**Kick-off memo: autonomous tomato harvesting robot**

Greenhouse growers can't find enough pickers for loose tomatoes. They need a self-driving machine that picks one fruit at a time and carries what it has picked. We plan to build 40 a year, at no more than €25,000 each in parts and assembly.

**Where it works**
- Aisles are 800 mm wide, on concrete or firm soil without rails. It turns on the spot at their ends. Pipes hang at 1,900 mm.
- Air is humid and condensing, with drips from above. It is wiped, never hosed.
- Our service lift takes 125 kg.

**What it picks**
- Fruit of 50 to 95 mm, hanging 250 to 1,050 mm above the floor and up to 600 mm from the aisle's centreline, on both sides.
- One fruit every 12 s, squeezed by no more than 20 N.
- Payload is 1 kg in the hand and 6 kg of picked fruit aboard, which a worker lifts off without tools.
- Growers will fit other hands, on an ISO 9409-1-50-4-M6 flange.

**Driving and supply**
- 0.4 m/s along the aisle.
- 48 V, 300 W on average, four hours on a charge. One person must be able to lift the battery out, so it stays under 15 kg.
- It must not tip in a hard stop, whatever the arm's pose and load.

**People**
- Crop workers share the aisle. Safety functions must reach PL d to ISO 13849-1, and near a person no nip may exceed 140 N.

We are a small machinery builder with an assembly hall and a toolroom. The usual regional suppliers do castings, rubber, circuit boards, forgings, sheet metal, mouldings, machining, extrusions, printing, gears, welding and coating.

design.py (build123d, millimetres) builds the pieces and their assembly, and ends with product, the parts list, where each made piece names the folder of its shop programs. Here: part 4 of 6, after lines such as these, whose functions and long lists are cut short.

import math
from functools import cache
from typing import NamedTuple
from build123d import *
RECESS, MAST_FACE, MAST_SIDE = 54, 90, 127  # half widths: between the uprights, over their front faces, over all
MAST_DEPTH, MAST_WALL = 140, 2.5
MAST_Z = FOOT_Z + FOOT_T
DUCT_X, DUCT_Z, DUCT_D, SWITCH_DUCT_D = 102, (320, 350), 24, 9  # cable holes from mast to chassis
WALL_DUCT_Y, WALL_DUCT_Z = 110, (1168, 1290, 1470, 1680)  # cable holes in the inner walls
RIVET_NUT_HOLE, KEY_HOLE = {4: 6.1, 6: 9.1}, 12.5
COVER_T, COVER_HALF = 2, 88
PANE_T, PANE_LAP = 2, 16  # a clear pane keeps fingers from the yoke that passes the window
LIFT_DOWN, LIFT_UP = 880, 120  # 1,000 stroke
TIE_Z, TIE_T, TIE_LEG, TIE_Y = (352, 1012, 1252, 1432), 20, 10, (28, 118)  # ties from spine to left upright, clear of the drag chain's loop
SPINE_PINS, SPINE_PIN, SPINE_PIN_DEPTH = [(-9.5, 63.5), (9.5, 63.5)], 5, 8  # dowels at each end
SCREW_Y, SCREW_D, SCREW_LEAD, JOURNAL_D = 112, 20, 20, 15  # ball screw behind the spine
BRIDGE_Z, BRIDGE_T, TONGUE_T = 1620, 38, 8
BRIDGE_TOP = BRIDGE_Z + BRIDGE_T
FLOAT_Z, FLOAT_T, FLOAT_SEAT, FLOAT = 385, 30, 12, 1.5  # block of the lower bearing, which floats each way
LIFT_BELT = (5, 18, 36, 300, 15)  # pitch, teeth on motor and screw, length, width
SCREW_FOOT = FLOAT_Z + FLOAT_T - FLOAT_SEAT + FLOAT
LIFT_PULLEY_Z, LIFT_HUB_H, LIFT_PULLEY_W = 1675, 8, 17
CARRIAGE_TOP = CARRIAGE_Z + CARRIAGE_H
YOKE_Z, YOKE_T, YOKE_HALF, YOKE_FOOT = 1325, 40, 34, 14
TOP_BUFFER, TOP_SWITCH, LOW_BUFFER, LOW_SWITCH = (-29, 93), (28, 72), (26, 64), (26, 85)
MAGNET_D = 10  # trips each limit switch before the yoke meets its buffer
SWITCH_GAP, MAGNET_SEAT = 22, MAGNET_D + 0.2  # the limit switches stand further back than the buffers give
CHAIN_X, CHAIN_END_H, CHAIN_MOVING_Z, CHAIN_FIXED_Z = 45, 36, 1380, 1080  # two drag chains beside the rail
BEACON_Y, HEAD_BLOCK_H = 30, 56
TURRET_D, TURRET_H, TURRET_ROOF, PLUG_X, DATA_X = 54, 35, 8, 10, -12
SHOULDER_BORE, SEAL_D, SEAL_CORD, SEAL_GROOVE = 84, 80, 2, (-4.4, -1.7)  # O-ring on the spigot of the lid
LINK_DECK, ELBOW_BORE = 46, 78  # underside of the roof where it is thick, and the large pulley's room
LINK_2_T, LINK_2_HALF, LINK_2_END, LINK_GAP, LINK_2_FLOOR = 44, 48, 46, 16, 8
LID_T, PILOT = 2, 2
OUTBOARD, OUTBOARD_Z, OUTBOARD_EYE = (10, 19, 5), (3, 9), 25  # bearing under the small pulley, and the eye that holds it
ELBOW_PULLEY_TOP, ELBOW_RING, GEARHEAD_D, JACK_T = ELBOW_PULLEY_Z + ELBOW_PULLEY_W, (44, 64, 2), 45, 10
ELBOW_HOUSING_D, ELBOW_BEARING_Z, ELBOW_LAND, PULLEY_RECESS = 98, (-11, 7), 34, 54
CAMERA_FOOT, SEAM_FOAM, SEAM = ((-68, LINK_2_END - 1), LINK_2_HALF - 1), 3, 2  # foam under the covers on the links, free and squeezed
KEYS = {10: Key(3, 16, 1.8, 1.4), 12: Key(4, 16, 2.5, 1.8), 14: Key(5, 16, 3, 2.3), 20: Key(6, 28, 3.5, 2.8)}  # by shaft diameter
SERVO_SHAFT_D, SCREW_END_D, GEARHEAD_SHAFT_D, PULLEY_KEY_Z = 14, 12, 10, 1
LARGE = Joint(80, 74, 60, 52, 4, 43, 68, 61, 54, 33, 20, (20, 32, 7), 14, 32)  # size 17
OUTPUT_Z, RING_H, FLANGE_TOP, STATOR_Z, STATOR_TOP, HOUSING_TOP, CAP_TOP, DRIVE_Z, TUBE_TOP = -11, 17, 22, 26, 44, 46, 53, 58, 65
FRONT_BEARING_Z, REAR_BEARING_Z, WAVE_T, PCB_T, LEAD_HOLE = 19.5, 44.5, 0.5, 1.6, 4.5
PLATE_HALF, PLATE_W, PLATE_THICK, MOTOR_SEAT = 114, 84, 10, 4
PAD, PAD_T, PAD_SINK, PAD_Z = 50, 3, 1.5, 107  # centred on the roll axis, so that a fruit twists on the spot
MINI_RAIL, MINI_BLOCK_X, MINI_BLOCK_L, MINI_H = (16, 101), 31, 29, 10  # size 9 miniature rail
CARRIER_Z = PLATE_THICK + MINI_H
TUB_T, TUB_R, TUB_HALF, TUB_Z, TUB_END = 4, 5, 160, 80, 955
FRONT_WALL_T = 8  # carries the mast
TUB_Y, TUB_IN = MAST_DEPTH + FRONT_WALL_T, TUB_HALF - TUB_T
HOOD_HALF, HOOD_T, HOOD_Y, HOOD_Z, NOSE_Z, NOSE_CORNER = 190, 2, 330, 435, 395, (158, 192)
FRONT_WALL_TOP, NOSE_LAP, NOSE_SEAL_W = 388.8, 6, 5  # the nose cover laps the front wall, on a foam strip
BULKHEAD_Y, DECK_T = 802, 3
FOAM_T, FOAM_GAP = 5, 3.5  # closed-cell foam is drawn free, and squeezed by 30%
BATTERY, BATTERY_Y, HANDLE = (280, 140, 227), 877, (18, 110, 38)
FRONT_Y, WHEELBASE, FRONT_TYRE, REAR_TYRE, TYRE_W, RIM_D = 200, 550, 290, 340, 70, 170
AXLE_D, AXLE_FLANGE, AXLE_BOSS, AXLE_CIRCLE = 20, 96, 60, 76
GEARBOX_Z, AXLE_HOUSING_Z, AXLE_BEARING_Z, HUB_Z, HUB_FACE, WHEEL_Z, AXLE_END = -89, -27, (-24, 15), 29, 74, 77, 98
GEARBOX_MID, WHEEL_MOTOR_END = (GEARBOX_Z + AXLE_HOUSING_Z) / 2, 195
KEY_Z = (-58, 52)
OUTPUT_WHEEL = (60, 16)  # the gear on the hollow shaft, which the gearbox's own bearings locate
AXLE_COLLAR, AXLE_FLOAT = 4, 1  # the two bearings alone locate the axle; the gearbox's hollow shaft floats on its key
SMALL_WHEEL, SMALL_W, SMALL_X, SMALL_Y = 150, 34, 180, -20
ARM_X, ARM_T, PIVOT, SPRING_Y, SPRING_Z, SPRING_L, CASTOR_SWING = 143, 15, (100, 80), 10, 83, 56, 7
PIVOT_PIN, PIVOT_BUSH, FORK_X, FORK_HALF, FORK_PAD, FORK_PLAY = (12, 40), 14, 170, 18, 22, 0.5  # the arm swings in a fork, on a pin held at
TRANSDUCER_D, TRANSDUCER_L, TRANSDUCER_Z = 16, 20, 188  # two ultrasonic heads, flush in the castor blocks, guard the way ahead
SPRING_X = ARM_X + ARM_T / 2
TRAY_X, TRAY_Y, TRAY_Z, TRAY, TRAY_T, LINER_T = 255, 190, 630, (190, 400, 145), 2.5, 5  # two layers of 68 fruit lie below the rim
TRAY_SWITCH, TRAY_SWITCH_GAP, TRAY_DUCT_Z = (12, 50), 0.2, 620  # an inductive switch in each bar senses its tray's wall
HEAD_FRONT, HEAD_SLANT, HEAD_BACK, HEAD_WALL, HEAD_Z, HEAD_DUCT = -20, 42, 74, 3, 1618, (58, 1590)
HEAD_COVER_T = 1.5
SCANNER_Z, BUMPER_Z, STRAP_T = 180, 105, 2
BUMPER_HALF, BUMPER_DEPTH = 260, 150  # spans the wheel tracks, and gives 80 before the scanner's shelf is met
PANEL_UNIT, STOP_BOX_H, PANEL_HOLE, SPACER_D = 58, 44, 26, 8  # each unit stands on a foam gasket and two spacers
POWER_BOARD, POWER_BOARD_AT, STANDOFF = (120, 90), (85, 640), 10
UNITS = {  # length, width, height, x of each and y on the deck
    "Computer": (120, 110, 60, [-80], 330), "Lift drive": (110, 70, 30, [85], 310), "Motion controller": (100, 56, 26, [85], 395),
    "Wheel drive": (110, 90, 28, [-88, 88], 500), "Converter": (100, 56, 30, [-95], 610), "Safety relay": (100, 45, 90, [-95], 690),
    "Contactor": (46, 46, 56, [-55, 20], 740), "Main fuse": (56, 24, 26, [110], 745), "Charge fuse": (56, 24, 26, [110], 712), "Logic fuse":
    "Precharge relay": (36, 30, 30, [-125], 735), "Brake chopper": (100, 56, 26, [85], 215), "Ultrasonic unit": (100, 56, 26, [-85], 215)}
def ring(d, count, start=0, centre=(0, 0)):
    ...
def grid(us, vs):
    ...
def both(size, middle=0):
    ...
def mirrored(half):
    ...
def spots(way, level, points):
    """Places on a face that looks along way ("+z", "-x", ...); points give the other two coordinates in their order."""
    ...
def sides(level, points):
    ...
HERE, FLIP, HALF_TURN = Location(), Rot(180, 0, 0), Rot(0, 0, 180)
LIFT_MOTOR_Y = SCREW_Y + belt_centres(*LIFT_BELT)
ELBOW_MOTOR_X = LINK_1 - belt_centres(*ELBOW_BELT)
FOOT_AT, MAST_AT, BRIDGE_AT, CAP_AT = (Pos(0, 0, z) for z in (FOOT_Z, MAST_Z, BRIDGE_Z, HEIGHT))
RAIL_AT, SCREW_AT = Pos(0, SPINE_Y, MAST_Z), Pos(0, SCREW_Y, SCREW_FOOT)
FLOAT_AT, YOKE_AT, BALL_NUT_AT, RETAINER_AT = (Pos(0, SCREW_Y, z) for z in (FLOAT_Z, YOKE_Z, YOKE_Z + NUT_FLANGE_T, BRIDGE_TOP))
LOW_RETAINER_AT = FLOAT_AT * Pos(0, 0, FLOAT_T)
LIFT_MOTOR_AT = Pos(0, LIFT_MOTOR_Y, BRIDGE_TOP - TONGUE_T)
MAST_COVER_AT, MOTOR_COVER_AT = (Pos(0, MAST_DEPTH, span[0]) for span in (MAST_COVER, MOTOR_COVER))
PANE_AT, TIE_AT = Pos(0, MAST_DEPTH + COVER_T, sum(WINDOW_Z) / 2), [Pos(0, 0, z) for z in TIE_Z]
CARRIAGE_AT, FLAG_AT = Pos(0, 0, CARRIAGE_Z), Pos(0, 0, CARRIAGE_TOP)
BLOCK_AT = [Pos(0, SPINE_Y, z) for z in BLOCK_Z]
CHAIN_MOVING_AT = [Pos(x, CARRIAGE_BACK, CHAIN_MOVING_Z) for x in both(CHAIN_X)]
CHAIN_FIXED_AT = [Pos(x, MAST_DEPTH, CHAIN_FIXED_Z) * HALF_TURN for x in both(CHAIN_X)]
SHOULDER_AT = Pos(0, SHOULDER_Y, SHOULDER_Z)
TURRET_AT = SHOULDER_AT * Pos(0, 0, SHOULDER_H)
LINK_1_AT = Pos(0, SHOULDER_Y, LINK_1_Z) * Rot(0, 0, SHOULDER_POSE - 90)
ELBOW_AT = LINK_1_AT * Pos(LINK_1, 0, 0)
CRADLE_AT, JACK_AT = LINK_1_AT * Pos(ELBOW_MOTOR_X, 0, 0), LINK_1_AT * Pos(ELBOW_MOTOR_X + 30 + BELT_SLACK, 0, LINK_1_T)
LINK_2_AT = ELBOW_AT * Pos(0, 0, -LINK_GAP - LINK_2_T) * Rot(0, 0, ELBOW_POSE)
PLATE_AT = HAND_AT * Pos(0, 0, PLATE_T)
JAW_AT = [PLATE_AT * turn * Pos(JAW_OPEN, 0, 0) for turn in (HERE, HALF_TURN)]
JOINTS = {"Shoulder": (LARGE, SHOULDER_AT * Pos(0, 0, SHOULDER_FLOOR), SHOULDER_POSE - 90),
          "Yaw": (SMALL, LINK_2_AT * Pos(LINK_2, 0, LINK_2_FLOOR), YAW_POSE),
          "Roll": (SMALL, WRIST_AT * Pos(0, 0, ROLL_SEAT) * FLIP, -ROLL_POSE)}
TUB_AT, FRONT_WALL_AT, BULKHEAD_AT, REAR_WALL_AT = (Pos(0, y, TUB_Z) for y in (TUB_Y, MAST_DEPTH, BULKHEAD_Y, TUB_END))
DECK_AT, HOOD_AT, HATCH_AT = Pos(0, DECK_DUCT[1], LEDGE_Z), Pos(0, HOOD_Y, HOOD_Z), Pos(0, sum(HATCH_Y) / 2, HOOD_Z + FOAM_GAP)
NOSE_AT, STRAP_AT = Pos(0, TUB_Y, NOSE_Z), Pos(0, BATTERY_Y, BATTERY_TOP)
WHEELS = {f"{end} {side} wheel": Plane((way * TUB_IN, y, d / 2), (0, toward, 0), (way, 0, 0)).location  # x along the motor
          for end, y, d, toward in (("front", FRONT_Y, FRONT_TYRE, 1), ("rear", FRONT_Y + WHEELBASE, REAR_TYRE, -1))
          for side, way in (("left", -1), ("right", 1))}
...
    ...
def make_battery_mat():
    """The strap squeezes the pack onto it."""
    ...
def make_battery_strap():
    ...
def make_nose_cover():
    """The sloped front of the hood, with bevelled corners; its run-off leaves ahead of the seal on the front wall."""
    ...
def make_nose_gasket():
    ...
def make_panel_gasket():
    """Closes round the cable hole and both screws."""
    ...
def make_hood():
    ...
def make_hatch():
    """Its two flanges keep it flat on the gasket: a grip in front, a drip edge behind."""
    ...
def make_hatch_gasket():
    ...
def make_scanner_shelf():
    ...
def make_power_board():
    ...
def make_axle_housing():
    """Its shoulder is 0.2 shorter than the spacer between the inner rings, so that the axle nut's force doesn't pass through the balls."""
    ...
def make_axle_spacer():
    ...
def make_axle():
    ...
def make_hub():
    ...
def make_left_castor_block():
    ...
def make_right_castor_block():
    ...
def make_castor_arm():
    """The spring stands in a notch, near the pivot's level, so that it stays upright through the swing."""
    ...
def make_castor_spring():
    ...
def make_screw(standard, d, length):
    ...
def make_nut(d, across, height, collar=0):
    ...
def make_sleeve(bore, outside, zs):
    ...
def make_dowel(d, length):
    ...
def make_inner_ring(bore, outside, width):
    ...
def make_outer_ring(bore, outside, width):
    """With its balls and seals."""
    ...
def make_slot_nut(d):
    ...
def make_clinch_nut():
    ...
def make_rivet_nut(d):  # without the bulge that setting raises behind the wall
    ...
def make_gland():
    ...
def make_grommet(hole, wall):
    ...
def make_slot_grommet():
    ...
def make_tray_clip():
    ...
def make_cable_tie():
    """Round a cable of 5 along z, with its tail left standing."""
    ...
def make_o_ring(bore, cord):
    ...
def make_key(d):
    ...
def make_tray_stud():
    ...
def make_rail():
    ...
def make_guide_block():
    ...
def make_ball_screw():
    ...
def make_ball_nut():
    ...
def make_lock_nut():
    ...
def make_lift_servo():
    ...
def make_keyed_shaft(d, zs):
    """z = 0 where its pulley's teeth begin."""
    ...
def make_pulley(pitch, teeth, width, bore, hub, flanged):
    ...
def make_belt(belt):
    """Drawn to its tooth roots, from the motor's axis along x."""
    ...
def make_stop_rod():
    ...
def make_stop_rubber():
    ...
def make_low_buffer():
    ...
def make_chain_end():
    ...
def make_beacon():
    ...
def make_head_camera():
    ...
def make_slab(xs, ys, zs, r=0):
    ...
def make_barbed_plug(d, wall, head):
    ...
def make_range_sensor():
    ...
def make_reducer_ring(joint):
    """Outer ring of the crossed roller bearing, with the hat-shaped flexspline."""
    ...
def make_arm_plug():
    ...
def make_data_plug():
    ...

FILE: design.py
def mini_section(grow=0.0):
    w, z = 4.5 + grow, PLATE_THICK
    return mirrored([(w, z), (w, z + 3.2), (w - 0.9, z + 4.2), (w, z + 5.2), (w, z + 6.5 + grow)])


def make_mini_rail():
    with BuildPart() as piece:
        prism("x", MINI_RAIL, mini_section())
        tapped(MINI_RAIL_SCREWS, PLATE_AT, 5, half(MINI_RAIL_SCREWS, 0))
    return piece.part


def make_mini_block():
    with BuildPart() as piece:
        block(both(MINI_BLOCK_L / 2, MINI_BLOCK_X), both(10), (PLATE_THICK + 2, CARRIER_Z))
        prism("x", (0, PLATE_HALF), mini_section(0.03), CUT)
        tapped(CARRIER_SCREWS, JAW_AT[0], 3, half(CARRIER_SCREWS, 0))
    return piece.part


# ---------------------------------------------------------------- Bought units: base
def make_tyre(d, lugs):
    r, w, bead = d / 2, TYRE_W / 2, 28
    outside = [(RIM_D, bead), (RIM_D + 16, bead), (d - 76, w - 3), (d - 42, w - 3), (d - 26, w - 9), (d - 18, 12)]
    inside = [(RIM_D, bead - 5), (d - 80, w - 8), (d - 44, w - 8), (d - 30, 10)]
    root = [(d - 26, -6), (d, -6), (d, w), (d - 60, w), (d - 60, w - 5), (d - 42, w - 5), (d - 26, 12)]
    side = lambda way, corners: [(u, way * z) for u, z in corners]
    with BuildPart() as piece:
        turned(outside + side(-1, outside[::-1] + inside) + inside[::-1])
        for way in (-1, 1):
            with BuildPart(mode=Mode.PRIVATE) as lug:
                prism("x", (r - 36, r + 2), side(way, [(-39, -2), (-25, -2), (7, w + 2), (-10, w + 2)]))
                prism("y", both(w + 6), side(way, [(r + 2, w - 14), (r + 2, w + 2), (r - 9, w + 2)]), CUT)  # shoulder
                turned(side(way, root), Mode.INTERSECT)
            add([lug.part.rotate(Axis.Z, (k + way / 4) * 360 / lugs) for k in range(lugs)])
    return piece.part


def make_rim():
    z, d = WHEEL_Z, RIM_D
    with BuildPart() as piece:
        turned([(40.2, HUB_FACE), (d - 4, HUB_FACE), (d - 4, z - 30), (d + 14, z - 30), (d + 14, z - 28), (d, z - 28), (d, z + 28), (d + 14, z + 28), (d + 14, z + 30), (d - 4, z + 30), (d - 4, z), (40.2, z)])
        cleared(WHEEL_SCREWS)
        rod(22, (HUB_FACE, z), ring(124, 8), CUT)
    return piece.part


def make_wheel_gearmotor():
    with BuildPart() as piece:
        block(both(45), both(45), (GEARBOX_Z, AXLE_HOUSING_Z), 12)
        rod(46.93, (AXLE_HOUSING_Z, AXLE_BEARING_Z[0] - AXLE_FLOAT))
        end = spots("+x", WHEEL_MOTOR_END, [(0, GEARBOX_MID)])
        holes(end, 52, WHEEL_MOTOR_END - 45, mode=Mode.ADD)  # brake and encoder
        holes(end, 60, WHEEL_MOTOR_END - 90, 45, Mode.ADD)
        rod(30.1, (GEARBOX_Z, AXLE_BEARING_Z[0]), mode=CUT)
        rod(OUTPUT_WHEEL[0] + 1, both(OUTPUT_WHEEL[1] / 2 + 0.05, GEARBOX_MID), mode=CUT)
        cleared(GEARBOX_SCREWS)
    return piece.part


def make_hollow_shaft():
    with BuildPart() as piece:
        turned(oblong((AXLE_D + 0.02, 30), (GEARBOX_Z, AXLE_BEARING_Z[0] - AXLE_COLLAR - AXLE_FLOAT)))
        turned(oblong((AXLE_D + 0.02, OUTPUT_WHEEL[0]), both(OUTPUT_WHEEL[1] / 2, GEARBOX_MID)))
        keyway(AXLE_D, (GEARBOX_Z, 0))
    return piece.part


def make_small_tyre():
    with BuildPart() as piece:
        turned([(110, -SMALL_W / 2), (SMALL_WHEEL, -SMALL_W / 2, 13), (SMALL_WHEEL, SMALL_W / 2, 13), (110, SMALL_W / 2)])
    return piece.part


def make_small_hub():
    w = SMALL_W / 2
    with BuildPart() as piece:
        turned([(16.1, -w), (36, -w), (40, -4), (98, -4), (102, 1 - w), (110, 1 - w), (110, w - 1), (102, w - 1), (98, 4), (40, 4), (36, w), (16.1, w), (16.1, 8.05), (22.1, 8.05), (22.1, -8.05), (16.1, -8.05)])
    return piece.part


def make_wheel_sleeve():
    w = SMALL_X - ARM_X - ARM_T
    with BuildPart() as piece:
        turned([(10.1, -w), (16, -w), (16, -8), (22, -8), (22, 8), (16, 8), (16, w), (10.1, w)])
    return piece.part


def make_battery():
    """Its handle stands over its centre of mass."""
    (w, d, h), (grip, span, rise) = BATTERY, HANDLE
    with BuildPart() as piece:
        block(both(w / 2), both(d / 2), (-h, 0), 8)
        fillet(faces().sort_by(Axis.Z)[-1].edges(), 5)
        block(both(18, -90), (-55, -25), (0, 18), 3)  # socket
        prism("x", both(grip / 2), mirrored([(span / 2, 0), (span / 2, rise, 10)]))
        prism("x", both(grip / 2), mirrored([(span / 2 - 8, 0), (span / 2 - 8, rise - 8, 4)]), CUT)
    return piece.part


def make_unit(name):
    """A cased unit on its foot plate; drives and computer have cooling fins."""
    length, width, height = UNITS[name][:3]
    with BuildPart() as piece:
        block(both(length / 2 + 12), both(width / 2), (0, 3), 3)
        block(both(length / 2), both(width / 2), (3, height), 2)
        if width > 60:
            with Locations(*[(x, 0, height) for x in range(12 - length // 2, length // 2 - 8, 8)]):
                Box(4, width - 44, 12, mode=CUT)
        holes(unit_screws(name), CLEARANCE[UNIT_SCREWS.size], 3)
    return piece.part


def make_panel_unit(size, height, knob=0, reach=0):
    with BuildPart() as piece:
        block(both(size / 2), both(size / 2), (0, height), 8)
        if knob:
            turned([(0, height), (knob, height), (knob, height + reach, 0.3 * knob), (0, height + reach)])
        tapped(PANEL_SEATS, through=8)
    return piece.part


def make_mushroom():
    z = STOP_BOX_H
    with BuildPart() as piece:
        turned([(0, z), (24, z), (24, z + 12), (40, z + 14), (40, z + 26, 7), (0, z + 26)])
    return piece.part


def make_scanner():
    with BuildPart() as piece:
        block(both(25), both(25), (0, 36), 4)
        turned([(0, 36), (48, 36), (42, 70, 3), (0, 70)])
        tapped(SCANNER_SCREWS, SCANNER_AT, 7)
    return piece.part


def make_bumper():
    with BuildPart() as piece:
        prism("x", both(BUMPER_HALF), [(0, -20), (BUMPER_DEPTH, -20, 18), (BUMPER_DEPTH, 18, 18), (3, 18), (3, 34), (0, 34)])
        prism("x", both(BUMPER_HALF), oblong((10, BUMPER_DEPTH - 4), (-16, 14), 14), CUT)
        cleared(BUMPER_SCREWS, BUMPER_AT)
    return piece.part


def make_tomato():
    with BuildPart() as piece:
        turned([(0, 0), (68, 0, 24), (68, 60, 27), (8, 60), (4, 57), (0, 57)])
    return piece.part


# ---------------------------------------------------------------- Bill of materials
ANODISED, COATED, NYLON, BRIGHT, STEEL, BLACK = "#1d1e21 anodised", "#1c1c1e paint", "#202022 plastic", "aluminium", "stainless steel", "blackened steel"
BARREL_GLOSS = "#2c2d33 anodised"
AL, SHEET, PROFILE = "aluminium 6061-T6", "aluminium 5052-H32", "aluminium 6063-T6"
PIECES, BODIES, COUNT, HEADS = {}, {}, {}, {}


def made(material, finish, **more):
    return {"material": material, "finish": finish, **more}


def bought(name, finish=None, material=None, grams=None, **more):
    entry = {"bought": name, "finish": finish, "material": material, "grams": grams, **more}
    return {key: value for key, value in entry.items() if value is not None}


def thread(male, d, pitch, a, b):
    return [{"male": male, "d": d, "pitch": pitch, "from": list(a), "to": list(b)}]


def fit(body, name, part, places, entry=None):
    """Enters copies of a piece on a body (or one body each) and returns them in their places."""
    places = places if isinstance(places, list) else [places]
    if entry:
        PIECES[name] = entry if "bought" in entry else {"folder": name.lower().replace(" ", "_"), **entry}
    for k, _ in enumerate(places):
        COUNT[name] = COUNT.get(name, 0) + 1
        BODIES.setdefault(body if isinstance(body, str) else body[k * len(body) // len(places)], []).append(f"{name}-{COUNT[name]}")
    return [place * part for place in places]


def drive_in(body, name, screws, finish=BLACK):
    size = f"{screws.size}x{screws.length}" if screws.standard == TAPPING else f"M{screws.size}x{screws.length}"
    for k, seat in enumerate(screws.seats, COUNT.get(name, 0) + 1):
        HEADS[f"{name}-{k}"] = (way_of(seat), screws.length + 2)
    return fit(body, name, make_screw(*screws[:3]), screws.seats, bought(f"{screws.standard} {size}", finish))


def copies(*names):
    """Names of copies: a piece's name gives all of them."""
    return [copy for name in names for copy in ([f"{name}-{k + 1}" for k in range(COUNT[name])] if name in COUNT else [name])]


def some(name, first, count):
    return [f"{name}-{k}" for k in range(first, first + count)]


def put(names, way=None, travel=0, **more):
    step = {"put": copies(*([names] if isinstance(names, str) else names)), **more}
    return {**step, "from": list(way), "travel": travel} if way else step


def screw_in(*names):
    """One step for each direction that these screws come from."""
    steps = {}
    for copy in copies(*names):
        steps.setdefault((tuple(round(v, 4) + 0.0 for v in HEADS[copy][0]), HEADS[copy][1]), []).append(copy)
    return [put(group, HEADS[group[0]][0], travel) for (_, travel), group in steps.items()]


def group(name, steps):
    return {"group": name, "steps": steps}


def cable(d, finish, *legs, r=0):
    """A cable through corners, given leg by leg as (body, place, corners); each corner is rounded."""
    corners = [(body, Vector(point(place, *p))) for body, place, points in legs for p in points]
    runs = [b - a for (_, a), (_, b) in zip(corners, corners[1:])]
    ways = [run.normalized() for run in runs]
    reach = [0] + [(r or 3.3 * d) * math.tan(math.radians(a.get_angle(b)) / 2) for a, b in zip(ways, ways[1:])] + [0]
    through = []
    for k, (run, way) in enumerate(zip(runs, ways)):
        share = min(1, run.length / (reach[k] + reach[k + 1] or 1))
        for (body, corner), step in ((corners[k], reach[k] * share), (corners[k + 1], -reach[k + 1] * share)):
            spot = corner + way * step
            if not through or (spot - Vector(through[-1][1])).length > 0.5:
                through.append([body, [round(v, 2) for v in spot], [round(v, 4) for v in way]])
    return {"d": d, "finish": finish, "through": through}


def terminal(name, x=0, y=0, copy=0):
    return point(UNIT_AT[name][copy], x, y, UNITS[name][2])


def over(a, b, z):
    return [a, (a[0], a[1], z), (b[0], b[1], z), b]


POWER_PLUGS = {"supply": (-42, 0), "left wheels": (-24, -36), "right wheels": (-4, -36), "lift": (16, -36), "arm": (38, -36), "logic": (38, 36), "bus": (16, 36)}
GRIPPER_PLUGS = {"bus": (0, 15), "motor": (-17, -4), "upper sensor": (7, -18), "lower sensor": (-7, -18)}


if __name__ == "__main__":
    LIFT_SCREW_UNIT, LIFT_SERVO = "ball screw 20 x 20 with flanged nut and wipers", "servo motor 48 V 400 W 1.27 N m 3000 rpm, 60 mm flange, with 1.3 N m brake and multi-turn absolute encoder"
    LIFT_RAIL, JAW_RAIL = "profile rail size 25 with guide blocks", "miniature profile rail size 9 with block"
    WHEEL_MOTOR = "geared motor 48 V 150 W, right-angle 60:1, 30 N m, hollow shaft 20, with encoder and 0.5 N m parking brake"
    ELBOW_MOTOR, JAW_MOTOR = "geared flat brushless motor 48 V 60 W, 30:1, 4.5 N m, keyed shaft 10 x 40 with its end to f7, radial load 240 N at 12 mm, with absolute encoder", "geared motor 24 V 6 W 25 mm 0.45 N m 85 rpm with encoder"
    REDUCER = {name: f"strain wave reducer size {size}, {ratio}:1, hollow, with crossed roller output bearing and lip seal" for name, size, ratio in (("Shoulder", 17, 80), ("Yaw", 14, 80), ("Roll", 14, 50))}
    LARGE_MOTOR, SMALL_MOTOR = "frameless brushless motor 54 x 18, 48 V 100 W 0.42 N m", "frameless brushless motor 43 x 18, 48 V 30 W 0.15 N m"
    STOP_BUTTON, HEAD_CAMERA, SMALL_WHEEL_UNIT = "emergency stop button in box, two NC contacts 24 V 3 A", "stereo camera with LED lamp 24 V 12 W IP65", "polyurethane wheel 150 x 34 with ball bearings"
    SHOULDER_J, YAW_J, ROLL_J = (at for _, at, _ in JOINTS.values())
    TURNED = {name: at * Rot(0, 0, turn) for name, (_, at, turn) in JOINTS.items()}
    WRIST_J, WRIST_FIXED, WRIST_ROTORS, WRIST_OUTPUTS = [YAW_J, ROLL_J], ["link 2", "wrist"], ["yaw rotor", "roll rotor"], ["wrist", "hand"]
    WHEEL_BODIES, JAWS, ARMS, SMALL_WHEELS = list(WHEELS), ["upper jaw", "lower jaw"], ["left castor arm", "right castor arm"], ["left small wheel", "right small wheel"]
    TRAYS = ["left tray", "right tray"]
    up = lambda *zs: [Pos(0, 0, z) for z in zs]
    ROTOR_BEARINGS, AXLE_BEARINGS, ELBOW_BEARINGS = up(FRONT_BEARING_Z, REAR_BEARING_Z), on(AXLE_AT, up(*AXLE_BEARING_Z)), on(ELBOW_AT, up(*ELBOW_BEARING_Z))
    TYRE_AT = [Pos(*point(at, z=WHEEL_Z)) * Rot(0, 90, 0) for at in AXLE_AT]
    SMALL_AT = sides(SMALL_X, [(SMALL_Y, SMALL_WHEEL / 2)])[::-1]
    PIVOT_AT = sides(ARM_X, [PIVOT])[::-1]
    SCREW_PULLEY_AT, MOTOR_PULLEY_AT, DRIVE_PULLEY_AT = Pos(0, SCREW_Y, LIFT_PULLEY_Z), Pos(0, LIFT_MOTOR_Y, LIFT_PULLEY_Z), LINK_1_AT * Pos(ELBOW_MOTOR_X, 0, ELBOW_PULLEY_TOP) * FLIP
    SWITCH_AT = [Pos(*TOP_SWITCH, CARRIAGE_TOP + 3 + LIFT_UP + SWITCH_GAP), Pos(*LOW_SWITCH, YOKE_Z - LIFT_DOWN - SWITCH_GAP) * FLIP]
    PLUG_AT = TURRET_AT * Pos(PLUG_X, 0, TURRET_H) * Rot(0, 0, 55)
    LEAD_BUSH = make_sleeve(2.6, LEAD_HOLE + 0.2, (REAR_BEARING_Z, CAP_TOP))
    COUPLER_AT, CLIP_1_AT = (CRADLE_AT * Pos(0, y, LINK_DECK) for y in (-37, 35))  # under the roof, beside the cradle
    OUTBOARD_AT = CRADLE_AT * Pos(0, 0, OUTBOARD_Z[1] - OUTBOARD[2])
    CLIP_2_AT = LINK_2_AT * Pos(56, 0, LINK_2_T - PILOT - 6)
    SLOT_SCREWS = (MAST_COVER_SCREWS, MOTOR_COVER_SCREWS, BRACKET_SCREWS)
    FRUIT = [(-44, -150), (30, -128), (-48, -76), (26, -52), (-42, 4), (40, 30), (-30, 88)]
    grub = lambda at, bore: Screws(GRUB, 4, 5, 0, on(at, spots("+x", bore / 2 + 5, [(0, -4.5)])))
    key_of = lambda d: bought("parallel key DIN 6885 A {0}x{0}x{1}".format(*KEYS[d]), "steel", "steel C45")
    grub_hole = lambda bore, hub: thread(False, 4, 0.7, (hub / 2, 0, -4.5), (bore / 2, 0, -4.5))
    pad_at = lambda x: on(JAW_AT, [Pos(x, 0, PAD_Z)])
    rivet_nut = lambda d: bought(f"knurled blind rivet nut M{d}, flush head", STEEL, "stainless steel", threads=thread(False, d, PITCH[d], (0, 0, 0.5 - d), (0, 0, -2.5 * d)))
    SLIP_RING_UNIT = "capsule slip ring 12.5 mm, 6 ways 2 A, with flange"
    SAFE_MOTION = "safe stop and safely limited speed and torque"
    LOOP_TOP, LOOP_FOOT = Vector(-CHAIN_X, -20, 1575), Vector(-34, -44, 1480)  # the falling leg of the data cable's loop over the carriage
    CABLE_TIE_AT = Plane((LOOP_TOP + LOOP_FOOT * 3) / 4, (LOOP_TOP - LOOP_FOOT).cross(Vector(0, 1, 0)), LOOP_TOP - LOOP_FOOT).location

    assembly = Compound(children=[
        # Chassis
        *fit("frame", "Tub", make_tub(), TUB_AT, made(SHEET, COATED)),  # Tub
        *fit("frame", "Front wall", make_front_wall(), FRONT_WALL_AT, made(SHEET, COATED)),  # Front wall
        *fit("frame", "Bulkhead", make_bulkhead(), BULKHEAD_AT, made(SHEET, COATED)),  # Bulkhead
        *fit("frame", "Rear wall", make_rear_wall(), REAR_WALL_AT, made(SHEET, COATED)),  # Rear wall
        *fit("frame", "Deck", make_deck(), DECK_AT, made(SHEET, BRIGHT)),  # Deck
        *fit("frame", "Deck grommet", make_slot_grommet(), DECK_AT, bought("oval grommet 24 x 88, wall 3", "black rubber", "rubber EPDM")),  # Deck grommet
        *drive_in("frame", "Deck screw", DECK_SCREWS),  # Deck screw
        *fit("frame", "Nose cover", make_nose_cover(), NOSE_AT, made(SHEET, COATED)),  # Nose cover
        *fit("frame", "Nose gasket", make_nose_gasket(), Pos(0, TUB_Y, FRONT_WALL_TOP), made("foam", "black foam")),  # Nose gasket
        *drive_in("frame", "Nose screw", NOSE_SCREWS),  # Nose screw
        *drive_in("frame", "Nose top screw", NOSE_TOP_SCREWS, STEEL),  # Nose top screw
        *fit("frame", "Hood", make_hood(), HOOD_AT, made(SHEET, COATED)),  # Hood
        *drive_in("frame", "Hood screw", HOOD_SCREWS),  # Hood screw
        *fit("frame", "Clinch nut", make_clinch_nut(), on(HATCH_SCREWS.seats, [Pos(0, 0, -2 * HOOD_T - FOAM_GAP) * FLIP]), bought("CLINCH M4")),  # Clinch nut
        *fit("frame", "Clinch nut", make_clinch_nut(), on(STRAP_WALL_SCREWS.seats, [Pos(0, 0, -TUB_T - STRAP_T) * FLIP])),  # Clinch nut
        *fit("frame", "Clinch nut", make_clinch_nut(), on(STRAP_FOOT_SCREWS.seats, [Pos(0, 0, -STRAP_T - DECK_T) * FLIP])),  # Clinch nut
        *fit("frame", "Clinch nut", make_clinch_nut(), on(PANE_SCREWS.seats, [Pos(0, 0, -PANE_T - COVER_T) * FLIP])),  # Clinch nut
        *fit("frame", "Clinch nut", make_clinch_nut(), on(NOSE_TOP_SCREWS.seats, [Pos(0, 0, -HOOD_T) * FLIP])),  # Clinch nut
        *fit("frame", "Hatch gasket", make_hatch_gasket(), HATCH_AT * Pos(0, 0, -FOAM_GAP), made("foam", "black foam")),  # Hatch gasket
        *fit("frame", "Hatch spacer", make_sleeve(4.3, SPACER_D, (0, FOAM_GAP)), on(HATCH_SCREWS.seats, up(-HOOD_T - FOAM_GAP)), bought("spacer 4.3 x 8 x 3.5", "black plastic", "PA6")),  # Hatch spacer
        *fit("frame", "Battery hatch", make_hatch(), HATCH_AT, made(SHEET, COATED)),  # Battery hatch
        *drive_in("frame", "Hatch screw", HATCH_SCREWS),  # Hatch screw
        # Wheel drives
        *fit("frame", "Axle housing", make_axle_housing(), AXLE_AT, made(AL, BRIGHT)),  # Axle housing
        *drive_in("frame", "Axle housing screw, thread lock", placed(AXLE_HOUSING_SCREWS, AXLE_AT), STEEL),  # Axle housing screw, thread lock
        *fit("frame", "Axle bearing outer ring", make_outer_ring(AXLE_D, 47, 14), AXLE_BEARINGS, bought("BEARING 6204")),  # Axle bearing outer ring
        *fit(WHEEL_BODIES, "Axle bearing inner ring", make_inner_ring(AXLE_D, 47, 14), AXLE_BEARINGS, bought("BEARING 6204")),  # Axle bearing inner ring
        *fit(WHEEL_BODIES, "Axle spacer", make_axle_spacer(), AXLE_AT, made(AL, BRIGHT)),  # Axle spacer
        *fit(WHEEL_BODIES, "Axle", make_axle(), AXLE_AT, made("steel C45", "zinc steel")),  # Axle
        *fit(WHEEL_BODIES, "Axle key", make_key(AXLE_D), on(AXLE_AT, up(*KEY_Z)), key_of(AXLE_D)),  # Axle key
        *fit("frame", "Wheel gearmotor", make_wheel_gearmotor(), AXLE_AT, bought(WHEEL_MOTOR, "dark grey paint", "aluminium", 2200)),  # Wheel gearmotor
        *fit(WHEEL_BODIES, "Wheel gearmotor shaft", make_hollow_shaft(), AXLE_AT, bought(WHEEL_MOTOR, "steel", "steel", 180)),  # Wheel gearmotor shaft
        *drive_in("frame", "Gearmotor screw, thread lock", placed(GEARBOX_SCREWS, AXLE_AT)),  # Gearmotor screw, thread lock
        *fit(WHEEL_BODIES, "Hub", make_hub(), AXLE_AT, made("aluminium 7075-T6", ANODISED)),  # Hub
        *fit(WHEEL_BODIES, "Axle nut", make_nut(16, 24, 14.8, 4.8), on(AXLE_AT, up(WHEEL_Z)), bought("ISO7040 M16")),  # Axle nut
        *fit(WHEEL_BODIES[:2], "Front rim", make_rim(), AXLE_AT[:2], bought("wheel with lugged tyre 290 x 70 on steel rim", COATED, "steel", 900)),  # Front rim
        *fit(WHEEL_BODIES[:2], "Front tyre", make_tyre(FRONT_TYRE, 14), TYRE_AT[:2], bought("wheel with lugged tyre 290 x 70 on steel rim", "black rubber", "rubber NR", 1000)),  # Front tyre
        *fit(WHEEL_BODIES[2:], "Rear rim", make_rim(), AXLE_AT[2:], bought("wheel with lugged tyre 340 x 70 on steel rim", COATED, "steel", 900)),  # Rear rim
        *fit(WHEEL_BODIES[2:], "Rear tyre", make_tyre(REAR_TYRE, 16), TYRE_AT[2:], bought("wheel with lugged tyre 340 x 70 on steel rim", "black rubber", "rubber NR", 1400)),  # Rear tyre
        *drive_in(WHEEL_BODIES, "Wheel screw, thread lock", placed(WHEEL_SCREWS, AXLE_AT), STEEL),  # Wheel screw, thread lock
        # Small wheels
        *fit("frame", "Left castor block", make_left_castor_block(), CASTOR_AT[-1], made(AL, ANODISED)),  # Left castor block
        *fit("frame", "Right castor block", make_right_castor_block(), CASTOR_AT[1], made(AL, ANODISED)),  # Right castor block
        *drive_in("frame", "Castor screw, thread lock", CASTOR_SCREWS),  # Castor screw, thread lock
        *fit("frame", "Ultrasonic head", make_dowel(TRANSDUCER_D - 0.1, TRANSDUCER_L), on(TRANSDUCER_AT, up(-TRANSDUCER_L)), bought("ultrasonic transducer 16 mm for the safety sensor unit, range 2.5 m, IP69", "black plastic", "PBT-GF30", 25)),  # Ultrasonic head
        *drive_in("frame", "Ultrasonic head set screw, thread lock", TRANSDUCER_SCREWS),  # Ultrasonic head set screw, thread lock
        *fit(ARMS, "Castor arm", make_castor_arm(), [Pos(x, *PIVOT) for x in both(SPRING_X)], made(AL, ANODISED)),  # Castor arm
        *fit(ARMS, "Pivot bush", make_sleeve(PIVOT_PIN[0] + 0.05, PIVOT_BUSH + 0.03, (0, ARM_T)), PIVOT_AT, bought("plain bush 12x14x15", "bronze", "phosphor bronze")),  # Pivot bush
        *fit("frame", "Pivot pin", make_dowel(*PIVOT_PIN), on(PIVOT_AT, up(FORK_X - PIVOT_PIN[1] - ARM_X)), bought("ISO2338 12x40")),  # Pivot pin
        *fit("frame", "Castor spring", make_castor_spring(), [Pos(x, SPRING_Y, SPRING_Z) for x in both(SPRING_X)], made("spring steel", "zinc steel")),  # Castor spring
        *fit(ARMS, "Small wheel sleeve", make_wheel_sleeve(), SMALL_AT, bought(SMALL_WHEEL_UNIT, STEEL, "steel", 50)),  # Small wheel sleeve
        *fit(SMALL_WHEELS, "Small wheel hub", make_small_hub(), SMALL_AT, bought(SMALL_WHEEL_UNIT, NYLON, "PA6", 170)),  # Small wheel hub
        *fit(SMALL_WHEELS, "Small wheel tyre", make_small_tyre(), SMALL_AT, bought(SMALL_WHEEL_UNIT, "black rubber", "TPU", 280)),  # Small wheel tyre
        *drive_in(ARMS, "Small wheel bolt", Screws(CAP, 10, 75, 2 * (SMALL_X - ARM_X) - ARM_T, on(SMALL_AT, up(SMALL_X - ARM_X - ARM_T))), STEEL),  # Small wheel bolt
        *fit(ARMS, "Small wheel nut", make_nut(10, 16, 8.4, 3), on(SMALL_AT, [Pos(0, 0, ARM_X - SMALL_X) * FLIP]), bought("ISO7040 M10", STEEL)),  # Small wheel nut
        # Supply and control
        *fit("frame", "Battery mat", make_battery_mat(), Pos(0, BATTERY_Y, TUB_Z + TUB_T), made("foam", "black foam")),  # Battery mat
        *fit("frame", "Battery", make_battery(), STRAP_AT, bought("lithium-ion battery 48 V 27.5 Ah 1320 Wh with BMS protection and thermistor", "dark blue plastic", "ABS", 11000)),  # Battery
        *fit("frame", "Battery strap", make_battery_strap(), STRAP_AT, made("stainless steel 304", STEEL)),  # Battery strap
        *drive_in("frame", "Strap screw", STRAP_FOOT_SCREWS),  # Strap screw
        *drive_in("frame", "Strap wall screw", STRAP_WALL_SCREWS),  # Strap wall screw
        *fit("frame", "Computer", make_unit("Computer"), UNIT_AT["Computer"], bought("vision computer 24 V 40 W with radio and inertial unit", "dark grey paint", "aluminium", 900)),  # Computer
        *fit("frame", "Motion controller", make_unit("Motion controller"), UNIT_AT["Motion controller"], bought("CAN motion controller 24 V 3 W", "grey plastic", "ABS", 150)),  # Motion controller
        *fit("frame", "Lift drive", make_unit("Lift drive"), UNIT_AT["Lift drive"], bought(f"servo drive 48 V 10 A, 30 A peak, with brake output, {SAFE_MOTION}", BRIGHT, "aluminium", 300)),  # Lift drive
        *fit("frame", "Wheel drive", make_unit("Wheel drive"), UNIT_AT["Wheel drive"], bought("two-channel motor driver 48 V 2 x 10 A with brake outputs and safe stop input", BRIGHT, "aluminium", 350)),  # Wheel drive
        *fit("frame", "Converter", make_unit("Converter"), UNIT_AT["Converter"], bought("DC-DC converter 48 V to 24 V 150 W", BRIGHT, "aluminium", 280)),  # Converter
        *fit("frame", "Safety relay", make_unit("Safety relay"), UNIT_AT["Safety relay"], bought("configurable two-channel safety relay 24 V 3 W, 20 inputs, CANopen Safety port; one latching circuit with manual reset, delayed outputs and feedback loop, three that reset themselves", "yellow plastic", "PC", 180)),  # Safety relay
        *fit("frame", "Contactor", make_unit("Contactor"), UNIT_AT["Contactor"], bought("contactor 48 V 60 A with mirror contact, coil 24 V 3 W", "black plastic", "PBT-GF30", 220)),  # Contactor
        *fit("frame", "Precharge relay", make_unit("Precharge relay"), UNIT_AT["Precharge relay"], bought("precharge relay 48 V 10 A with 22 ohm resistor, coil 24 V 1 W", "black plastic", "PBT-GF30", 80)),  # Precharge relay
        *fit("frame", "Brake chopper", make_unit("Brake chopper"), UNIT_AT["Brake chopper"], bought("brake chopper for a 48 V bus, clamps at 56 V, with 5 ohm resistor", BRIGHT, "aluminium", 250)),  # Brake chopper
        *fit("frame", "Ultrasonic unit", make_unit("Ultrasonic unit"), UNIT_AT["Ultrasonic unit"], bought("two-channel ultrasonic safety sensor unit 24 V 4 W, PL d", "yellow plastic", "PC", 250)),  # Ultrasonic unit
        *fit("frame", "Main fuse", make_unit("Main fuse"), UNIT_AT["Main fuse"], bought("fuse holder with fuse 58 V 30 A", "black plastic", "PBT-GF30", 50)),  # Main fuse
        *fit("frame", "Charge fuse", make_unit("Charge fuse"), UNIT_AT["Charge fuse"], bought("fuse holder with fuse 58 V 20 A", "black plastic", "PBT-GF30", 50)),  # Charge fuse
        *fit("frame", "Logic fuse", make_unit("Logic fuse"), UNIT_AT["Logic fuse"], bought("fuse holder with fuse 58 V 5 A", "black plastic", "PBT-GF30", 50)),  # Logic fuse
        *drive_in("frame", "Unit screw, nylon patch", UNIT_SCREWS),  # Unit screw, nylon patch
        *fit("frame", "Standoff", make_sleeve(3, 4.2, (0, STANDOFF)), on(POWER_SCREWS.seats, up(-STANDOFF - PCB_T)), bought(f"STANDOFF M3x{STANDOFF}")),  # Standoff
        *fit("frame", "Power board", make_power_board(), POWER_AT, made("FR4", "green plastic")),  # Power board
        *drive_in("frame", "Board screw", POWER_SCREWS),  # Board screw
        *fit("frame", "Main switch", make_panel_unit(PANEL_UNIT, 26, 30, 18), MAIN_SWITCH_AT, bought("main switch 60 V 50 A", "black plastic", "PA6", 120, threads=threads(PANEL_SEATS, through=8))),  # Main switch
        *fit("frame", "Charge socket", make_panel_unit(PANEL_UNIT, 16, 38, 14), CHARGE_AT, bought("finger-safe charge socket 58 V 20 A with cap", "black plastic", "PA6", 70, threads=threads(PANEL_SEATS, through=8))),  # Charge socket
        *fit("frame", "Reset button", make_panel_unit(PANEL_UNIT, 16, 22, 8), RESET_AT, bought("reset push button in box, NO contact 24 V 1 A", "dark blue plastic", "PC", 50, threads=threads(PANEL_SEATS, through=8))),  # Reset button
        *fit("frame", "Antenna", make_panel_unit(PANEL_UNIT, 12, 16, 90), ANTENNA_AT, bought("Wi-Fi and LTE antenna", "black plastic", "ASA", 80, threads=threads(PANEL_SEATS, through=8))),  # Antenna
        *fit("frame", "Stop button box", make_panel_unit(64, STOP_BOX_H), [HOOD_STOP_AT, MAST_STOP_AT], bought(STOP_BUTTON, "yellow plastic", "PC", 130, threads=threads(PANEL_SEATS, through=8))),  # Stop button box
        *fit("frame", "Stop button", make_mushroom(), [HOOD_STOP_AT, MAST_STOP_AT], bought(STOP_BUTTON, "red plastic", "PC", 20)),  # Stop button
        *fit("frame", "Panel gasket", make_panel_gasket(), on(PANEL_AT + [MAST_STOP_AT], up(-SEAM)), made("foam", "black foam")),  # Panel gasket
        *fit("frame", "Panel spacer", make_sleeve(4.3, SPACER_D, (0, SEAM)), on(PANEL_SCREWS.seats, up(-PANEL_SCREWS.grip)), bought("spacer 4.3 x 8 x 2", "black plastic", "PA6")),  # Panel spacer
        *drive_in("frame", "Panel screw", PANEL_SCREWS),  # Panel screw
        *fit("frame", "Scanner shelf", make_scanner_shelf(), SHELF_AT, made(SHEET, COATED)),  # Scanner shelf
        *drive_in("frame", "Shelf screw", SHELF_SCREWS),  # Shelf screw
        *fit("frame", "Laser scanner", make_scanner(), SCANNER_AT, bought("2D laser scanner 24 V 4 W", "black plastic", "PC", 130, threads=threads(SCANNER_SCREWS, SCANNER_AT, 7))),  # Laser scanner
        *drive_in("frame", "Scanner screw", SCANNER_SCREWS),  # Scanner screw
        *fit("frame", "Bumper", make_bumper(), BUMPER_AT, bought("safety bumper switch 24 V on aluminium rail", "black rubber", "aluminium", 1100)),  # Bumper
        *drive_in("frame", "Bumper screw", BUMPER_SCREWS),  # Bumper screw
        *fit("frame", "Cable gland", make_gland(), REAR_GLANDS, bought("GLAND M12", "black plastic")),  # Cable gland
        *fit("frame", "Gland nut", make_nut(12, 15, 4), on(REAR_GLANDS, [Pos(0, 0, -TUB_T) * FLIP]), bought("gland lock nut M12x1.5", "black plastic", "PA6", threads=thread(False, 12, 1.5, (0, 0, 0), (0, 0, 4)))),  # Gland nut
        # Mast
        *fit("frame", "Left upright", make_left_upright(), MAST_AT, made(PROFILE, ANODISED)),  # Left upright
        *fit("frame", "Right upright", make_right_upright(), MAST_AT, made(PROFILE, ANODISED)),  # Right upright
        *fit("frame", "Rivet nut", make_rivet_nut(4), [seat * Pos(0, 0, -s.grip) for s in (HEAD_SCREWS, SIDE_BLOCK_SCREWS) for seat in s.seats], rivet_nut(4)),  # Rivet nut
        *fit("frame", "Left upright cap", make_left_upright_cap(), CAP_AT, made("PA12", NYLON)),  # Left upright cap
        *fit("frame", "Right upright cap", make_right_upright_cap(), CAP_AT, made("PA12", NYLON)),  # Right upright cap
        *drive_in("frame", "Upright cap screw", CAP_SCREWS, STEEL),  # Upright cap screw
        *fit("frame", "Foot plate", make_foot_plate(), FOOT_AT, made(AL, ANODISED)),  # Foot plate
        *drive_in("frame", "Foot screw", PORT_SCREWS),  # Foot screw
        *fit("frame", "Mast slot nut", make_slot_nut(8), on(MAST_SCREWS.seats, up(-FRONT_WALL_T)), bought("T-slot nut M8, slot 8", "zinc steel", "steel", threads=thread(False, 8, 1.25, (0, 0, -1), (0, 0, -11)))),  # Mast slot nut
        *drive_in("frame", "Mast screw, thread lock", MAST_SCREWS),  # Mast screw, thread lock
        *fit("frame", "Duct grommet", make_grommet(DUCT_D, FRONT_WALL_T + MAST_WALL), spots("+y", TUB_Y, grid(both(DUCT_X), DUCT_Z)), bought("grommet 24, wall 10.5", "black rubber", "rubber EPDM")),  # Duct grommet
        *fit("frame", "Switch grommet", make_grommet(SWITCH_DUCT_D, FRONT_WALL_T), spots("+y", TUB_Y, [(LOW_SWITCH[0], DUCT_Z[1])]) + TRANSDUCER_DUCTS, bought("grommet 9, wall 8", "black rubber", "rubber EPDM")),  # Switch grommet
        *fit("frame", "Wall grommet", make_grommet(DUCT_D, MAST_WALL), sides(RECESS + MAST_WALL, grid([WALL_DUCT_Y], WALL_DUCT_Z)), bought("grommet 24, wall 2.5", "black rubber", "rubber EPDM")),  # Wall grommet
        *fit("frame", "Head grommet", make_grommet(14, HEAD_WALL + MAST_WALL), sides(MAST_SIDE + HEAD_WALL, [HEAD_DUCT]), bought("grommet 14, wall 5.5", "black rubber", "rubber EPDM")),  # Head grommet
        *fit("frame", "Cover slot nut", make_slot_nut(5), [seat * Pos(0, 0, -s.grip) for s in SLOT_SCREWS for seat in s.seats], bought("T-slot nut M5, slot 8", "zinc steel", "steel", threads=thread(False, 5, 0.8, (0, 0, -1), (0, 0, -11)))),  # Cover slot nut
        *fit("frame", "Mast cover", make_mast_cover(), MAST_COVER_AT, made(SHEET, COATED)),  # Mast cover
        *fit("frame", "Window pane", make_window_pane(), PANE_AT, made("PC", "clear")),  # Window pane
        *drive_in("frame", "Pane screw", PANE_SCREWS),  # Pane screw
        *fit("frame", "Lift motor cover", make_motor_cover(), MOTOR_COVER_AT, made(SHEET, COATED)),  # Lift motor cover
        *[screw for s in SLOT_SCREWS[:2] for screw in drive_in("frame", "Cover screw, thread lock", s)],  # Cover screw, thread lock
        *fit("frame", "Left head box", make_left_head_box(), HEAD_AT[-1], made("PA12", NYLON)),  # Left head box
        *fit("frame", "Right head box", make_right_head_box(), HEAD_AT[1], made("PA12", NYLON)),  # Right head box
        *drive_in("frame", "Head box screw", HEAD_SCREWS),  # Head box screw
        *fit("frame", "Head box cover", make_head_box_cover(), HEAD_COVER_AT, made(SHEET, ANODISED)),  # Head box cover
        *fit("frame", "Right head box cover", make_right_head_box_cover(), HEAD_COVER_AT, made(SHEET, ANODISED)),  # Right head box cover
        *[screw for s in HEAD_COVER_SCREWS.values() for screw in drive_in("frame", "Head box cover screw", s, STEEL)],  # Head box cover screw
        *fit("frame", "Vent plug", make_barbed_plug(6, HEAD_WALL + HEAD_COVER_T, 2.5), VENT_AT, bought("push-in pressure vent 6 mm", "light grey plastic", "TPE", 1)),  # Vent plug
        *fit("frame", "Head camera", make_head_camera(), list(HEAD_CAMERA_AT.values()), bought(HEAD_CAMERA, ANODISED, "aluminium", 190)),  # Head camera
        *fit("frame", "Head camera window", make_slab(both(52), both(11), (1.5, 3), 4), list(HEAD_CAMERA_AT.values()), bought(HEAD_CAMERA, "#4a4644 plastic", "glass", 8)),  # Head camera window
        *drive_in("frame", "Head camera screw", HEAD_CAMERA_SCREWS, STEEL),  # Head camera screw
        *fit("frame", "Side block", make_side_block(), SIDE_BLOCK_PLACES, made("PA12", NYLON)),  # Side block
        *fit("frame", "Range sensor", make_range_sensor(), SIDE_BLOCK_PLACES, bought("ultrasonic safety range sensor 24 V 1 W, PL d", "dark grey plastic", "PBT-GF30", 60)),  # Range sensor
        *fit("frame", "Sensor gasket", make_sensor_gasket(), SIDE_BLOCK_PLACES, made("foam", "black foam")),  # Sensor gasket
        *drive_in("frame", "Side block screw", SIDE_BLOCK_SCREWS),  # Side block screw
        # Trays
        *fit("frame", "Left tray bracket", make_left_tray_bracket(), BRACKET_AT[-1], made("mild steel S235", COATED)),  # Left tray bracket
        *fit("frame", "Right tray bracket", make_right_tray_bracket(), BRACKET_AT[1], made("mild steel S235", COATED)),  # Right tray bracket
        *drive_in("frame", "Bracket screw", BRACKET_SCREWS),  # Bracket screw
        *fit("frame", "Tray bar", make_tray_bar(), TRAY_AT, made(SHEET, ANODISED)),  # Tray bar
        *drive_in("frame", "Tray screw", TRAY_SCREWS, STEEL),  # Tray screw
        *fit("frame", "Tray stud", make_tray_stud(), on(TRAY_AT, STUD_SEATS), bought("shoulder screw DIN 923 M5x3, thread lock", STEEL, "stainless steel", threads=thread(True, 5, 0.8, (0, 0, 0), (0, 0, -7)))),  # Tray stud
        *fit("frame", "Tray switch", make_dowel(*TRAY_SWITCH), TRAY_SWITCH_AT, bought("flush inductive safety switch M12x1 24 V, range 4 mm, PL d", STEEL, "stainless steel", 25, threads=thread(True, 12, 1, (0, 0, 0), (0, 0, 40)))),  # Tray switch
        *fit("frame", "Tray switch nut", make_nut(12, 18, 6), on(TRAY_AT, [TRAY_SWITCH_SEAT]), bought("ISO4035 M12x1", STEEL)),  # Tray switch nut
        *fit("frame", "Tray switch grommet", make_grommet(SWITCH_DUCT_D, MAST_WALL), TRAY_DUCTS, bought("grommet 9, wall 2.5", "black rubber", "rubber EPDM")),  # Tray switch grommet
        *fit("frame", "Tray cable clip", make_tray_clip(), TRAY_CLIP_AT, bought("cable clip 4 with M4 insert", "black plastic", "PA6", 2, threads=threads(TRAY_CLIP_SCREWS, TRAY_CLIP_AT[0], 6.5, half(TRAY_CLIP_SCREWS, 0)))),  # Tray cable clip
        *drive_in("frame", "Tray clip screw", TRAY_CLIP_SCREWS, STEEL),  # Tray clip screw
        *fit(TRAYS, "Tray", make_tray(), TRAY_AT, made(SHEET, COATED)),  # Tray
        *fit(TRAYS, "Tray liner", make_tray_liner(), on(TRAY_AT, up(TRAY_T)), made("foam", "black foam")),  # Tray liner
        *fit(TRAYS, "Tomato", make_tomato(), [Pos(way * (TRAY_X + x), TRAY_Y + y, TRAY_Z + TRAY_T + LINER_T) for way in (-1, 1) for x, y in FRUIT], bought("tomato", "#c8281a plastic", None, 150, prop=True)),  # Tomato
        # Lift
        *fit("frame", "Spine", make_spine(), RAIL_AT, made(AL, ANODISED)),  # Spine
        *drive_in("frame", "Spine screw", SPINE_FOOT_SCREWS),  # Spine screw
        *drive_in("frame", "Spine screw", SPINE_HEAD_SCREWS),  # Spine screw
        *fit("frame", "Spine dowel", make_dowel(SPINE_PIN, 2 * SPINE_PIN_DEPTH), [Pos(*at, z - SPINE_PIN_DEPTH) for z in (MAST_Z, BRIDGE_Z) for at in SPINE_PINS], bought("ISO2338 5x16")),  # Spine dowel
        *fit("frame", "Spine tie", make_spine_tie(), TIE_AT, made(AL, ANODISED)),  # Spine tie
        *fit("frame", "Tie rivet nut", make_rivet_nut(6), on(TIE_WALL_SCREWS.seats, up(-TIE_LEG)), rivet_nut(6)),  # Tie rivet nut
        *drive_in("frame", "Tie wall screw, thread lock", TIE_WALL_SCREWS),  # Tie wall screw, thread lock
        *drive_in("frame", "Tie spine screw, thread lock", TIE_SPINE_SCREWS),  # Tie spine screw, thread lock
        *fit("frame", "Lift rail", make_rail(), RAIL_AT, bought(LIFT_RAIL, STEEL, "hardened steel", 4900)),  # Lift rail
        *drive_in("frame", "Rail screw", RAIL_SCREWS),  # Rail screw
        *fit("frame", "Rail end plate", make_rail_end_plate(), FOOT_AT, made("stainless steel 304", STEEL)),  # Rail end plate
        *drive_in("frame", "Rail end screw", RAIL_END_SCREWS, STEEL),  # Rail end screw
        *fit("frame", "Bridge", make_bridge(), BRIDGE_AT, made(AL, ANODISED, threads=thread(False, 8, 1.25, (*TOP_BUFFER, 0), (*TOP_BUFFER, 16)) + thread(False, 8, 1, (*TOP_SWITCH, BRIDGE_T - 16), (*TOP_SWITCH, BRIDGE_T)))),  # Bridge
        *drive_in("frame", "Bridge screw, thread lock", BRIDGE_SCREWS),  # Bridge screw, thread lock
        *fit("frame", "Key hole plug", make_barbed_plug(KEY_HOLE, MAST_WALL, 1), sides(MAST_SIDE, BRIDGE_HOLES[1:]), bought("push-in blanking plug 12.5", "black plastic", "TPE", 1)),  # Key hole plug

        *fit("frame", "Head block", make_head_block(), BRIDGE_AT, made(AL, ANODISED)),  # Head block
        *drive_in("frame", "Head block screw", HEAD_BLOCK_SCREWS, STEEL),  # Head block screw
        *fit("frame", "Beacon", make_beacon(), Pos(0, BEACON_Y, BRIDGE_Z + HEAD_BLOCK_H), bought("LED beacon 24 V 1 W", "light grey plastic", "PC", 20, threads=thread(True, 12, 1, (0, 0, 0), (0, 0, -9)))),  # Beacon
        *fit("lift screw", "Ball screw", make_ball_screw(), SCREW_AT, bought(LIFT_SCREW_UNIT, "steel", "hardened steel", 2800, threads=thread(True, JOURNAL_D, 1, (0, 0, BRIDGE_TOP - SCREW_FOOT), (0, 0, BRIDGE_TOP + 9 - SCREW_FOOT)))),  # Ball screw
        *fit("frame", "Fixed bearing outer ring", make_outer_ring(JOURNAL_D, 32, 9), on(RETAINER_AT, up(-18, -9)), bought("angular contact ball bearing 7002 15x32x9", "steel", "steel", 24)),  # Fixed bearing outer ring
        *fit("lift screw", "Fixed bearing inner ring", make_inner_ring(JOURNAL_D, 32, 9), on(RETAINER_AT, up(-18, -9)), bought("angular contact ball bearing 7002 15x32x9", "steel", "steel", 10)),  # Fixed bearing inner ring
        *fit("frame", "Bearing retainer", make_retainer(), [RETAINER_AT, LOW_RETAINER_AT], made("stainless steel 304", STEEL)),  # Bearing retainer
        *drive_in("frame", "Retainer screw", RETAINER_SCREWS),  # Retainer screw
        *drive_in("frame", "Retainer screw", LOW_RETAINER_SCREWS),  # Retainer screw
        *fit("lift screw", "Lock nut", make_lock_nut(), RETAINER_AT, bought("precision lock nut M15x1", BLACK, "steel", 16, threads=thread(False, JOURNAL_D, 1, (0, 0, 0), (0, 0, 8)))),  # Lock nut
        *fit("frame", "Float block", make_float_block(), FLOAT_AT, made(AL, ANODISED)),  # Float block
        *drive_in("frame", "Float block screw", FLOAT_SCREWS),  # Float block screw
        *fit("frame", "Floating bearing outer ring", make_outer_ring(JOURNAL_D, 32, 9), SCREW_AT, bought("BEARING 6002")),  # Floating bearing outer ring
        *fit("lift screw", "Floating bearing inner ring", make_inner_ring(JOURNAL_D, 32, 9), SCREW_AT, bought("BEARING 6002")),  # Floating bearing inner ring
        *fit("frame", "Lift servo", make_lift_servo(), LIFT_MOTOR_AT, bought(LIFT_SERVO, "black paint", "aluminium", 1600, threads=threads(LIFT_MOTOR_SCREWS, LIFT_MOTOR_AT, 14))),  # Lift servo
        *fit("lift motor", "Lift servo shaft", make_keyed_shaft(SERVO_SHAFT_D, (-85, 10)), MOTOR_PULLEY_AT, bought(LIFT_SERVO, "steel", "steel", 115)),  # Lift servo shaft
        *fit("lift motor", "Servo key", make_key(SERVO_SHAFT_D), on(MOTOR_PULLEY_AT, up(PULLEY_KEY_Z)), key_of(SERVO_SHAFT_D)),  # Servo key
        *fit("lift screw", "Screw key", make_key(SCREW_END_D), on(SCREW_PULLEY_AT, up(PULLEY_KEY_Z)), key_of(SCREW_END_D)),  # Screw key
        *drive_in("frame", "Lift servo screw, thread lock", LIFT_MOTOR_SCREWS),  # Lift servo screw, thread lock
        *fit("lift motor", "Servo pulley", make_pulley(*LIFT_BELT[:2], LIFT_PULLEY_W, SERVO_SHAFT_D, 26, True), MOTOR_PULLEY_AT, bought("timing pulley HTD 5M 18 teeth, bore 14 with keyway", BRIGHT, "aluminium", threads=grub_hole(SERVO_SHAFT_D, 26))),  # Servo pulley
        *fit("lift screw", "Screw pulley", make_pulley(LIFT_BELT[0], LIFT_BELT[2], LIFT_PULLEY_W, SCREW_END_D, 28, False), SCREW_PULLEY_AT, bought("timing pulley HTD 5M 36 teeth, bore 12 with keyway", BRIGHT, "aluminium", threads=grub_hole(SCREW_END_D, 28))),  # Screw pulley
        *drive_in("lift motor", "Pulley set screw, thread lock", grub(MOTOR_PULLEY_AT, SERVO_SHAFT_D)),  # Pulley set screw, thread lock
        *drive_in("lift screw", "Pulley set screw, thread lock", grub(SCREW_PULLEY_AT, SCREW_END_D)),  # Pulley set screw, thread lock
        *fit("frame", "Lift belt", make_belt(LIFT_BELT), MOTOR_PULLEY_AT * Pos(0, 0, 1) * Rot(0, 0, -90), bought("toothed belt HTD 300-5M-15", "black rubber", "rubber CR", 18)),  # Lift belt
        *fit("frame", "Top buffer rod", make_stop_rod(), Pos(*TOP_BUFFER, BRIDGE_Z), bought("adjustable rubber buffer M8", STEEL, "steel", 80, threads=thread(True, 8, 1.25, (0, 0, -10), (0, 0, 14)))),  # Top buffer rod
        *fit("frame", "Top buffer", make_stop_rubber(), Pos(*TOP_BUFFER, BRIDGE_Z), bought("adjustable rubber buffer M8", "black rubber", "rubber NR", 18)),  # Top buffer
        *fit("frame", "Buffer nut", make_nut(8, 13, 4), Pos(*TOP_BUFFER, BRIDGE_Z - 4), bought("ISO4035 M8", STEEL)),  # Buffer nut
        *fit("frame", "Low buffer", make_low_buffer(), Pos(*LOW_BUFFER, FLOAT_Z + FLOAT_T), bought("rubber buffer 16 x 30 with M6 stud", "black rubber", "rubber NR", 12, threads=thread(True, 6, 1, (0, 0, 0), (0, 0, -10)))),  # Low buffer
        *fit("frame", "Limit switch", make_dowel(8, 50), SWITCH_AT, bought("magnetic limit switch M8x1 24 V, 25 mm range", STEEL, "stainless steel", 15, threads=thread(True, 8, 1, (0, 0, 0), (0, 0, 50)))),  # Limit switch
        *fit("frame", "Switch nut", make_nut(8, 13, 4), [Pos(*TOP_SWITCH, BRIDGE_TOP), Pos(*LOW_SWITCH, FLOAT_Z + FLOAT_T)], bought("ISO4035 M8x1", STEEL)),  # Switch nut
        *fit(["frame", "carriage"], "Drag chain end", make_chain_end(), CHAIN_FIXED_AT + CHAIN_MOVING_AT, bought("drag chain end bracket, 14 wide", "black plastic", "PA6-GF30", 6, threads=threads(CHAIN_MOVING_SCREWS, CHAIN_MOVING_AT[0], 5, half(CHAIN_MOVING_SCREWS, 0)))),  # Drag chain end
        *drive_in("frame", "Fixed end screw", CHAIN_FIXED_SCREWS),  # Fixed end screw
        # Carriage
        *fit("carriage", "Guide block", make_guide_block(), BLOCK_AT, bought(LIFT_RAIL, STEEL, "hardened steel", 510, threads=threads(BLOCK_SCREWS, BLOCK_AT[0], 8, half(BLOCK_SCREWS, 0)))),  # Guide block
        *fit("carriage", "Carriage plate", make_carriage(), CARRIAGE_AT, made(AL, ANODISED)),  # Carriage plate
        *drive_in("carriage", "Guide block screw, thread lock", BLOCK_SCREWS, STEEL),  # Guide block screw, thread lock
        *fit("carriage", "Ball nut", make_ball_nut(), BALL_NUT_AT, bought(LIFT_SCREW_UNIT, "steel", "hardened steel", 380)),  # Ball nut
        *fit("carriage", "Nut yoke", make_yoke(), YOKE_AT, made(AL, ANODISED)),  # Nut yoke
        *drive_in("carriage", "Ball nut screw, thread lock", NUT_SCREWS),  # Ball nut screw, thread lock
        *drive_in("carriage", "Yoke screw, thread lock", YOKE_SCREWS),  # Yoke screw, thread lock
        *fit("carriage", "Switch flag", make_switch_flag(), FLAG_AT, made("stainless steel 304", STEEL)),  # Switch flag
        *fit("carriage", "Switch magnet", make_sleeve(0, MAGNET_D, (0, 3)), [Pos(*TOP_SWITCH, CARRIAGE_TOP), Pos(*LOW_SWITCH, YOKE_Z)], bought(f"MAGNET {MAGNET_D}x3")),  # Switch magnet
        *drive_in("carriage", "Flag screw, thread lock", FLAG_SCREWS),  # Flag screw, thread lock
        *fit("carriage", "Rub strip", make_rub_strip(), STRIP_AT, made("stainless steel 304", STEEL)),  # Rub strip
        *drive_in("carriage", "Strip screw", STRIP_SCREWS, STEEL),  # Strip screw
        *drive_in("carriage", "Moving end screw", CHAIN_MOVING_SCREWS),  # Moving end screw
        *fit("carriage", "Cable tie", make_cable_tie(), CABLE_TIE_AT, bought("cable tie 3.6 wide", "#cfe0b8 plastic", "PA6")),  # Cable tie
        # Shoulder
        *fit("carriage", "Shoulder housing", make_shoulder_housing(), SHOULDER_AT, made(AL, ANODISED)),  # Shoulder housing
        *drive_in("carriage", "Shoulder housing screw, thread lock", SHOULDER_SCREWS),  # Shoulder housing screw, thread lock
        *fit("carriage", "Shoulder lid", make_turret(), TURRET_AT, made(AL, BARREL_GLOSS)),  # Shoulder lid
        *fit("carriage", "Shoulder lid seal", make_o_ring(SEAL_D, SEAL_CORD), TURRET_AT * Pos(0, 0, sum(SEAL_GROOVE) / 2), bought("ORING 80x2")),  # Shoulder lid seal
        *drive_in("carriage", "Shoulder lid screw", TURRET_SCREWS),  # Shoulder lid screw
        *fit("carriage", "Data plug", make_data_plug(), TURRET_AT * Pos(DATA_X, 0, TURRET_H), bought("M12 X-coded socket with straight plug", "black plastic", "PA6", 25, threads=thread(True, 12, 1.5, (0, 0, 0), (0, 0, -8)))),  # Data plug
        *fit("carriage", "Arm plug", make_arm_plug(), PLUG_AT, bought("M12 keyed socket with right-angle plug 60 V 12 A", "black plastic", "PA6", 35, threads=thread(True, 12, 1.5, (0, 0, 0), (0, 0, -8)))),  # Arm plug
        *fit("carriage", "Arm plug cap", make_dowel(18, 7), PLUG_AT * Pos(0, 0, 46), bought("M12 keyed socket with right-angle plug 60 V 12 A", "chrome", "zinc", 8)),  # Arm plug cap
        *fit("carriage", "Shoulder reducer", make_reducer_ring(LARGE), SHOULDER_J, bought(REDUCER["Shoulder"], "steel", "steel", 260)),  # Shoulder reducer
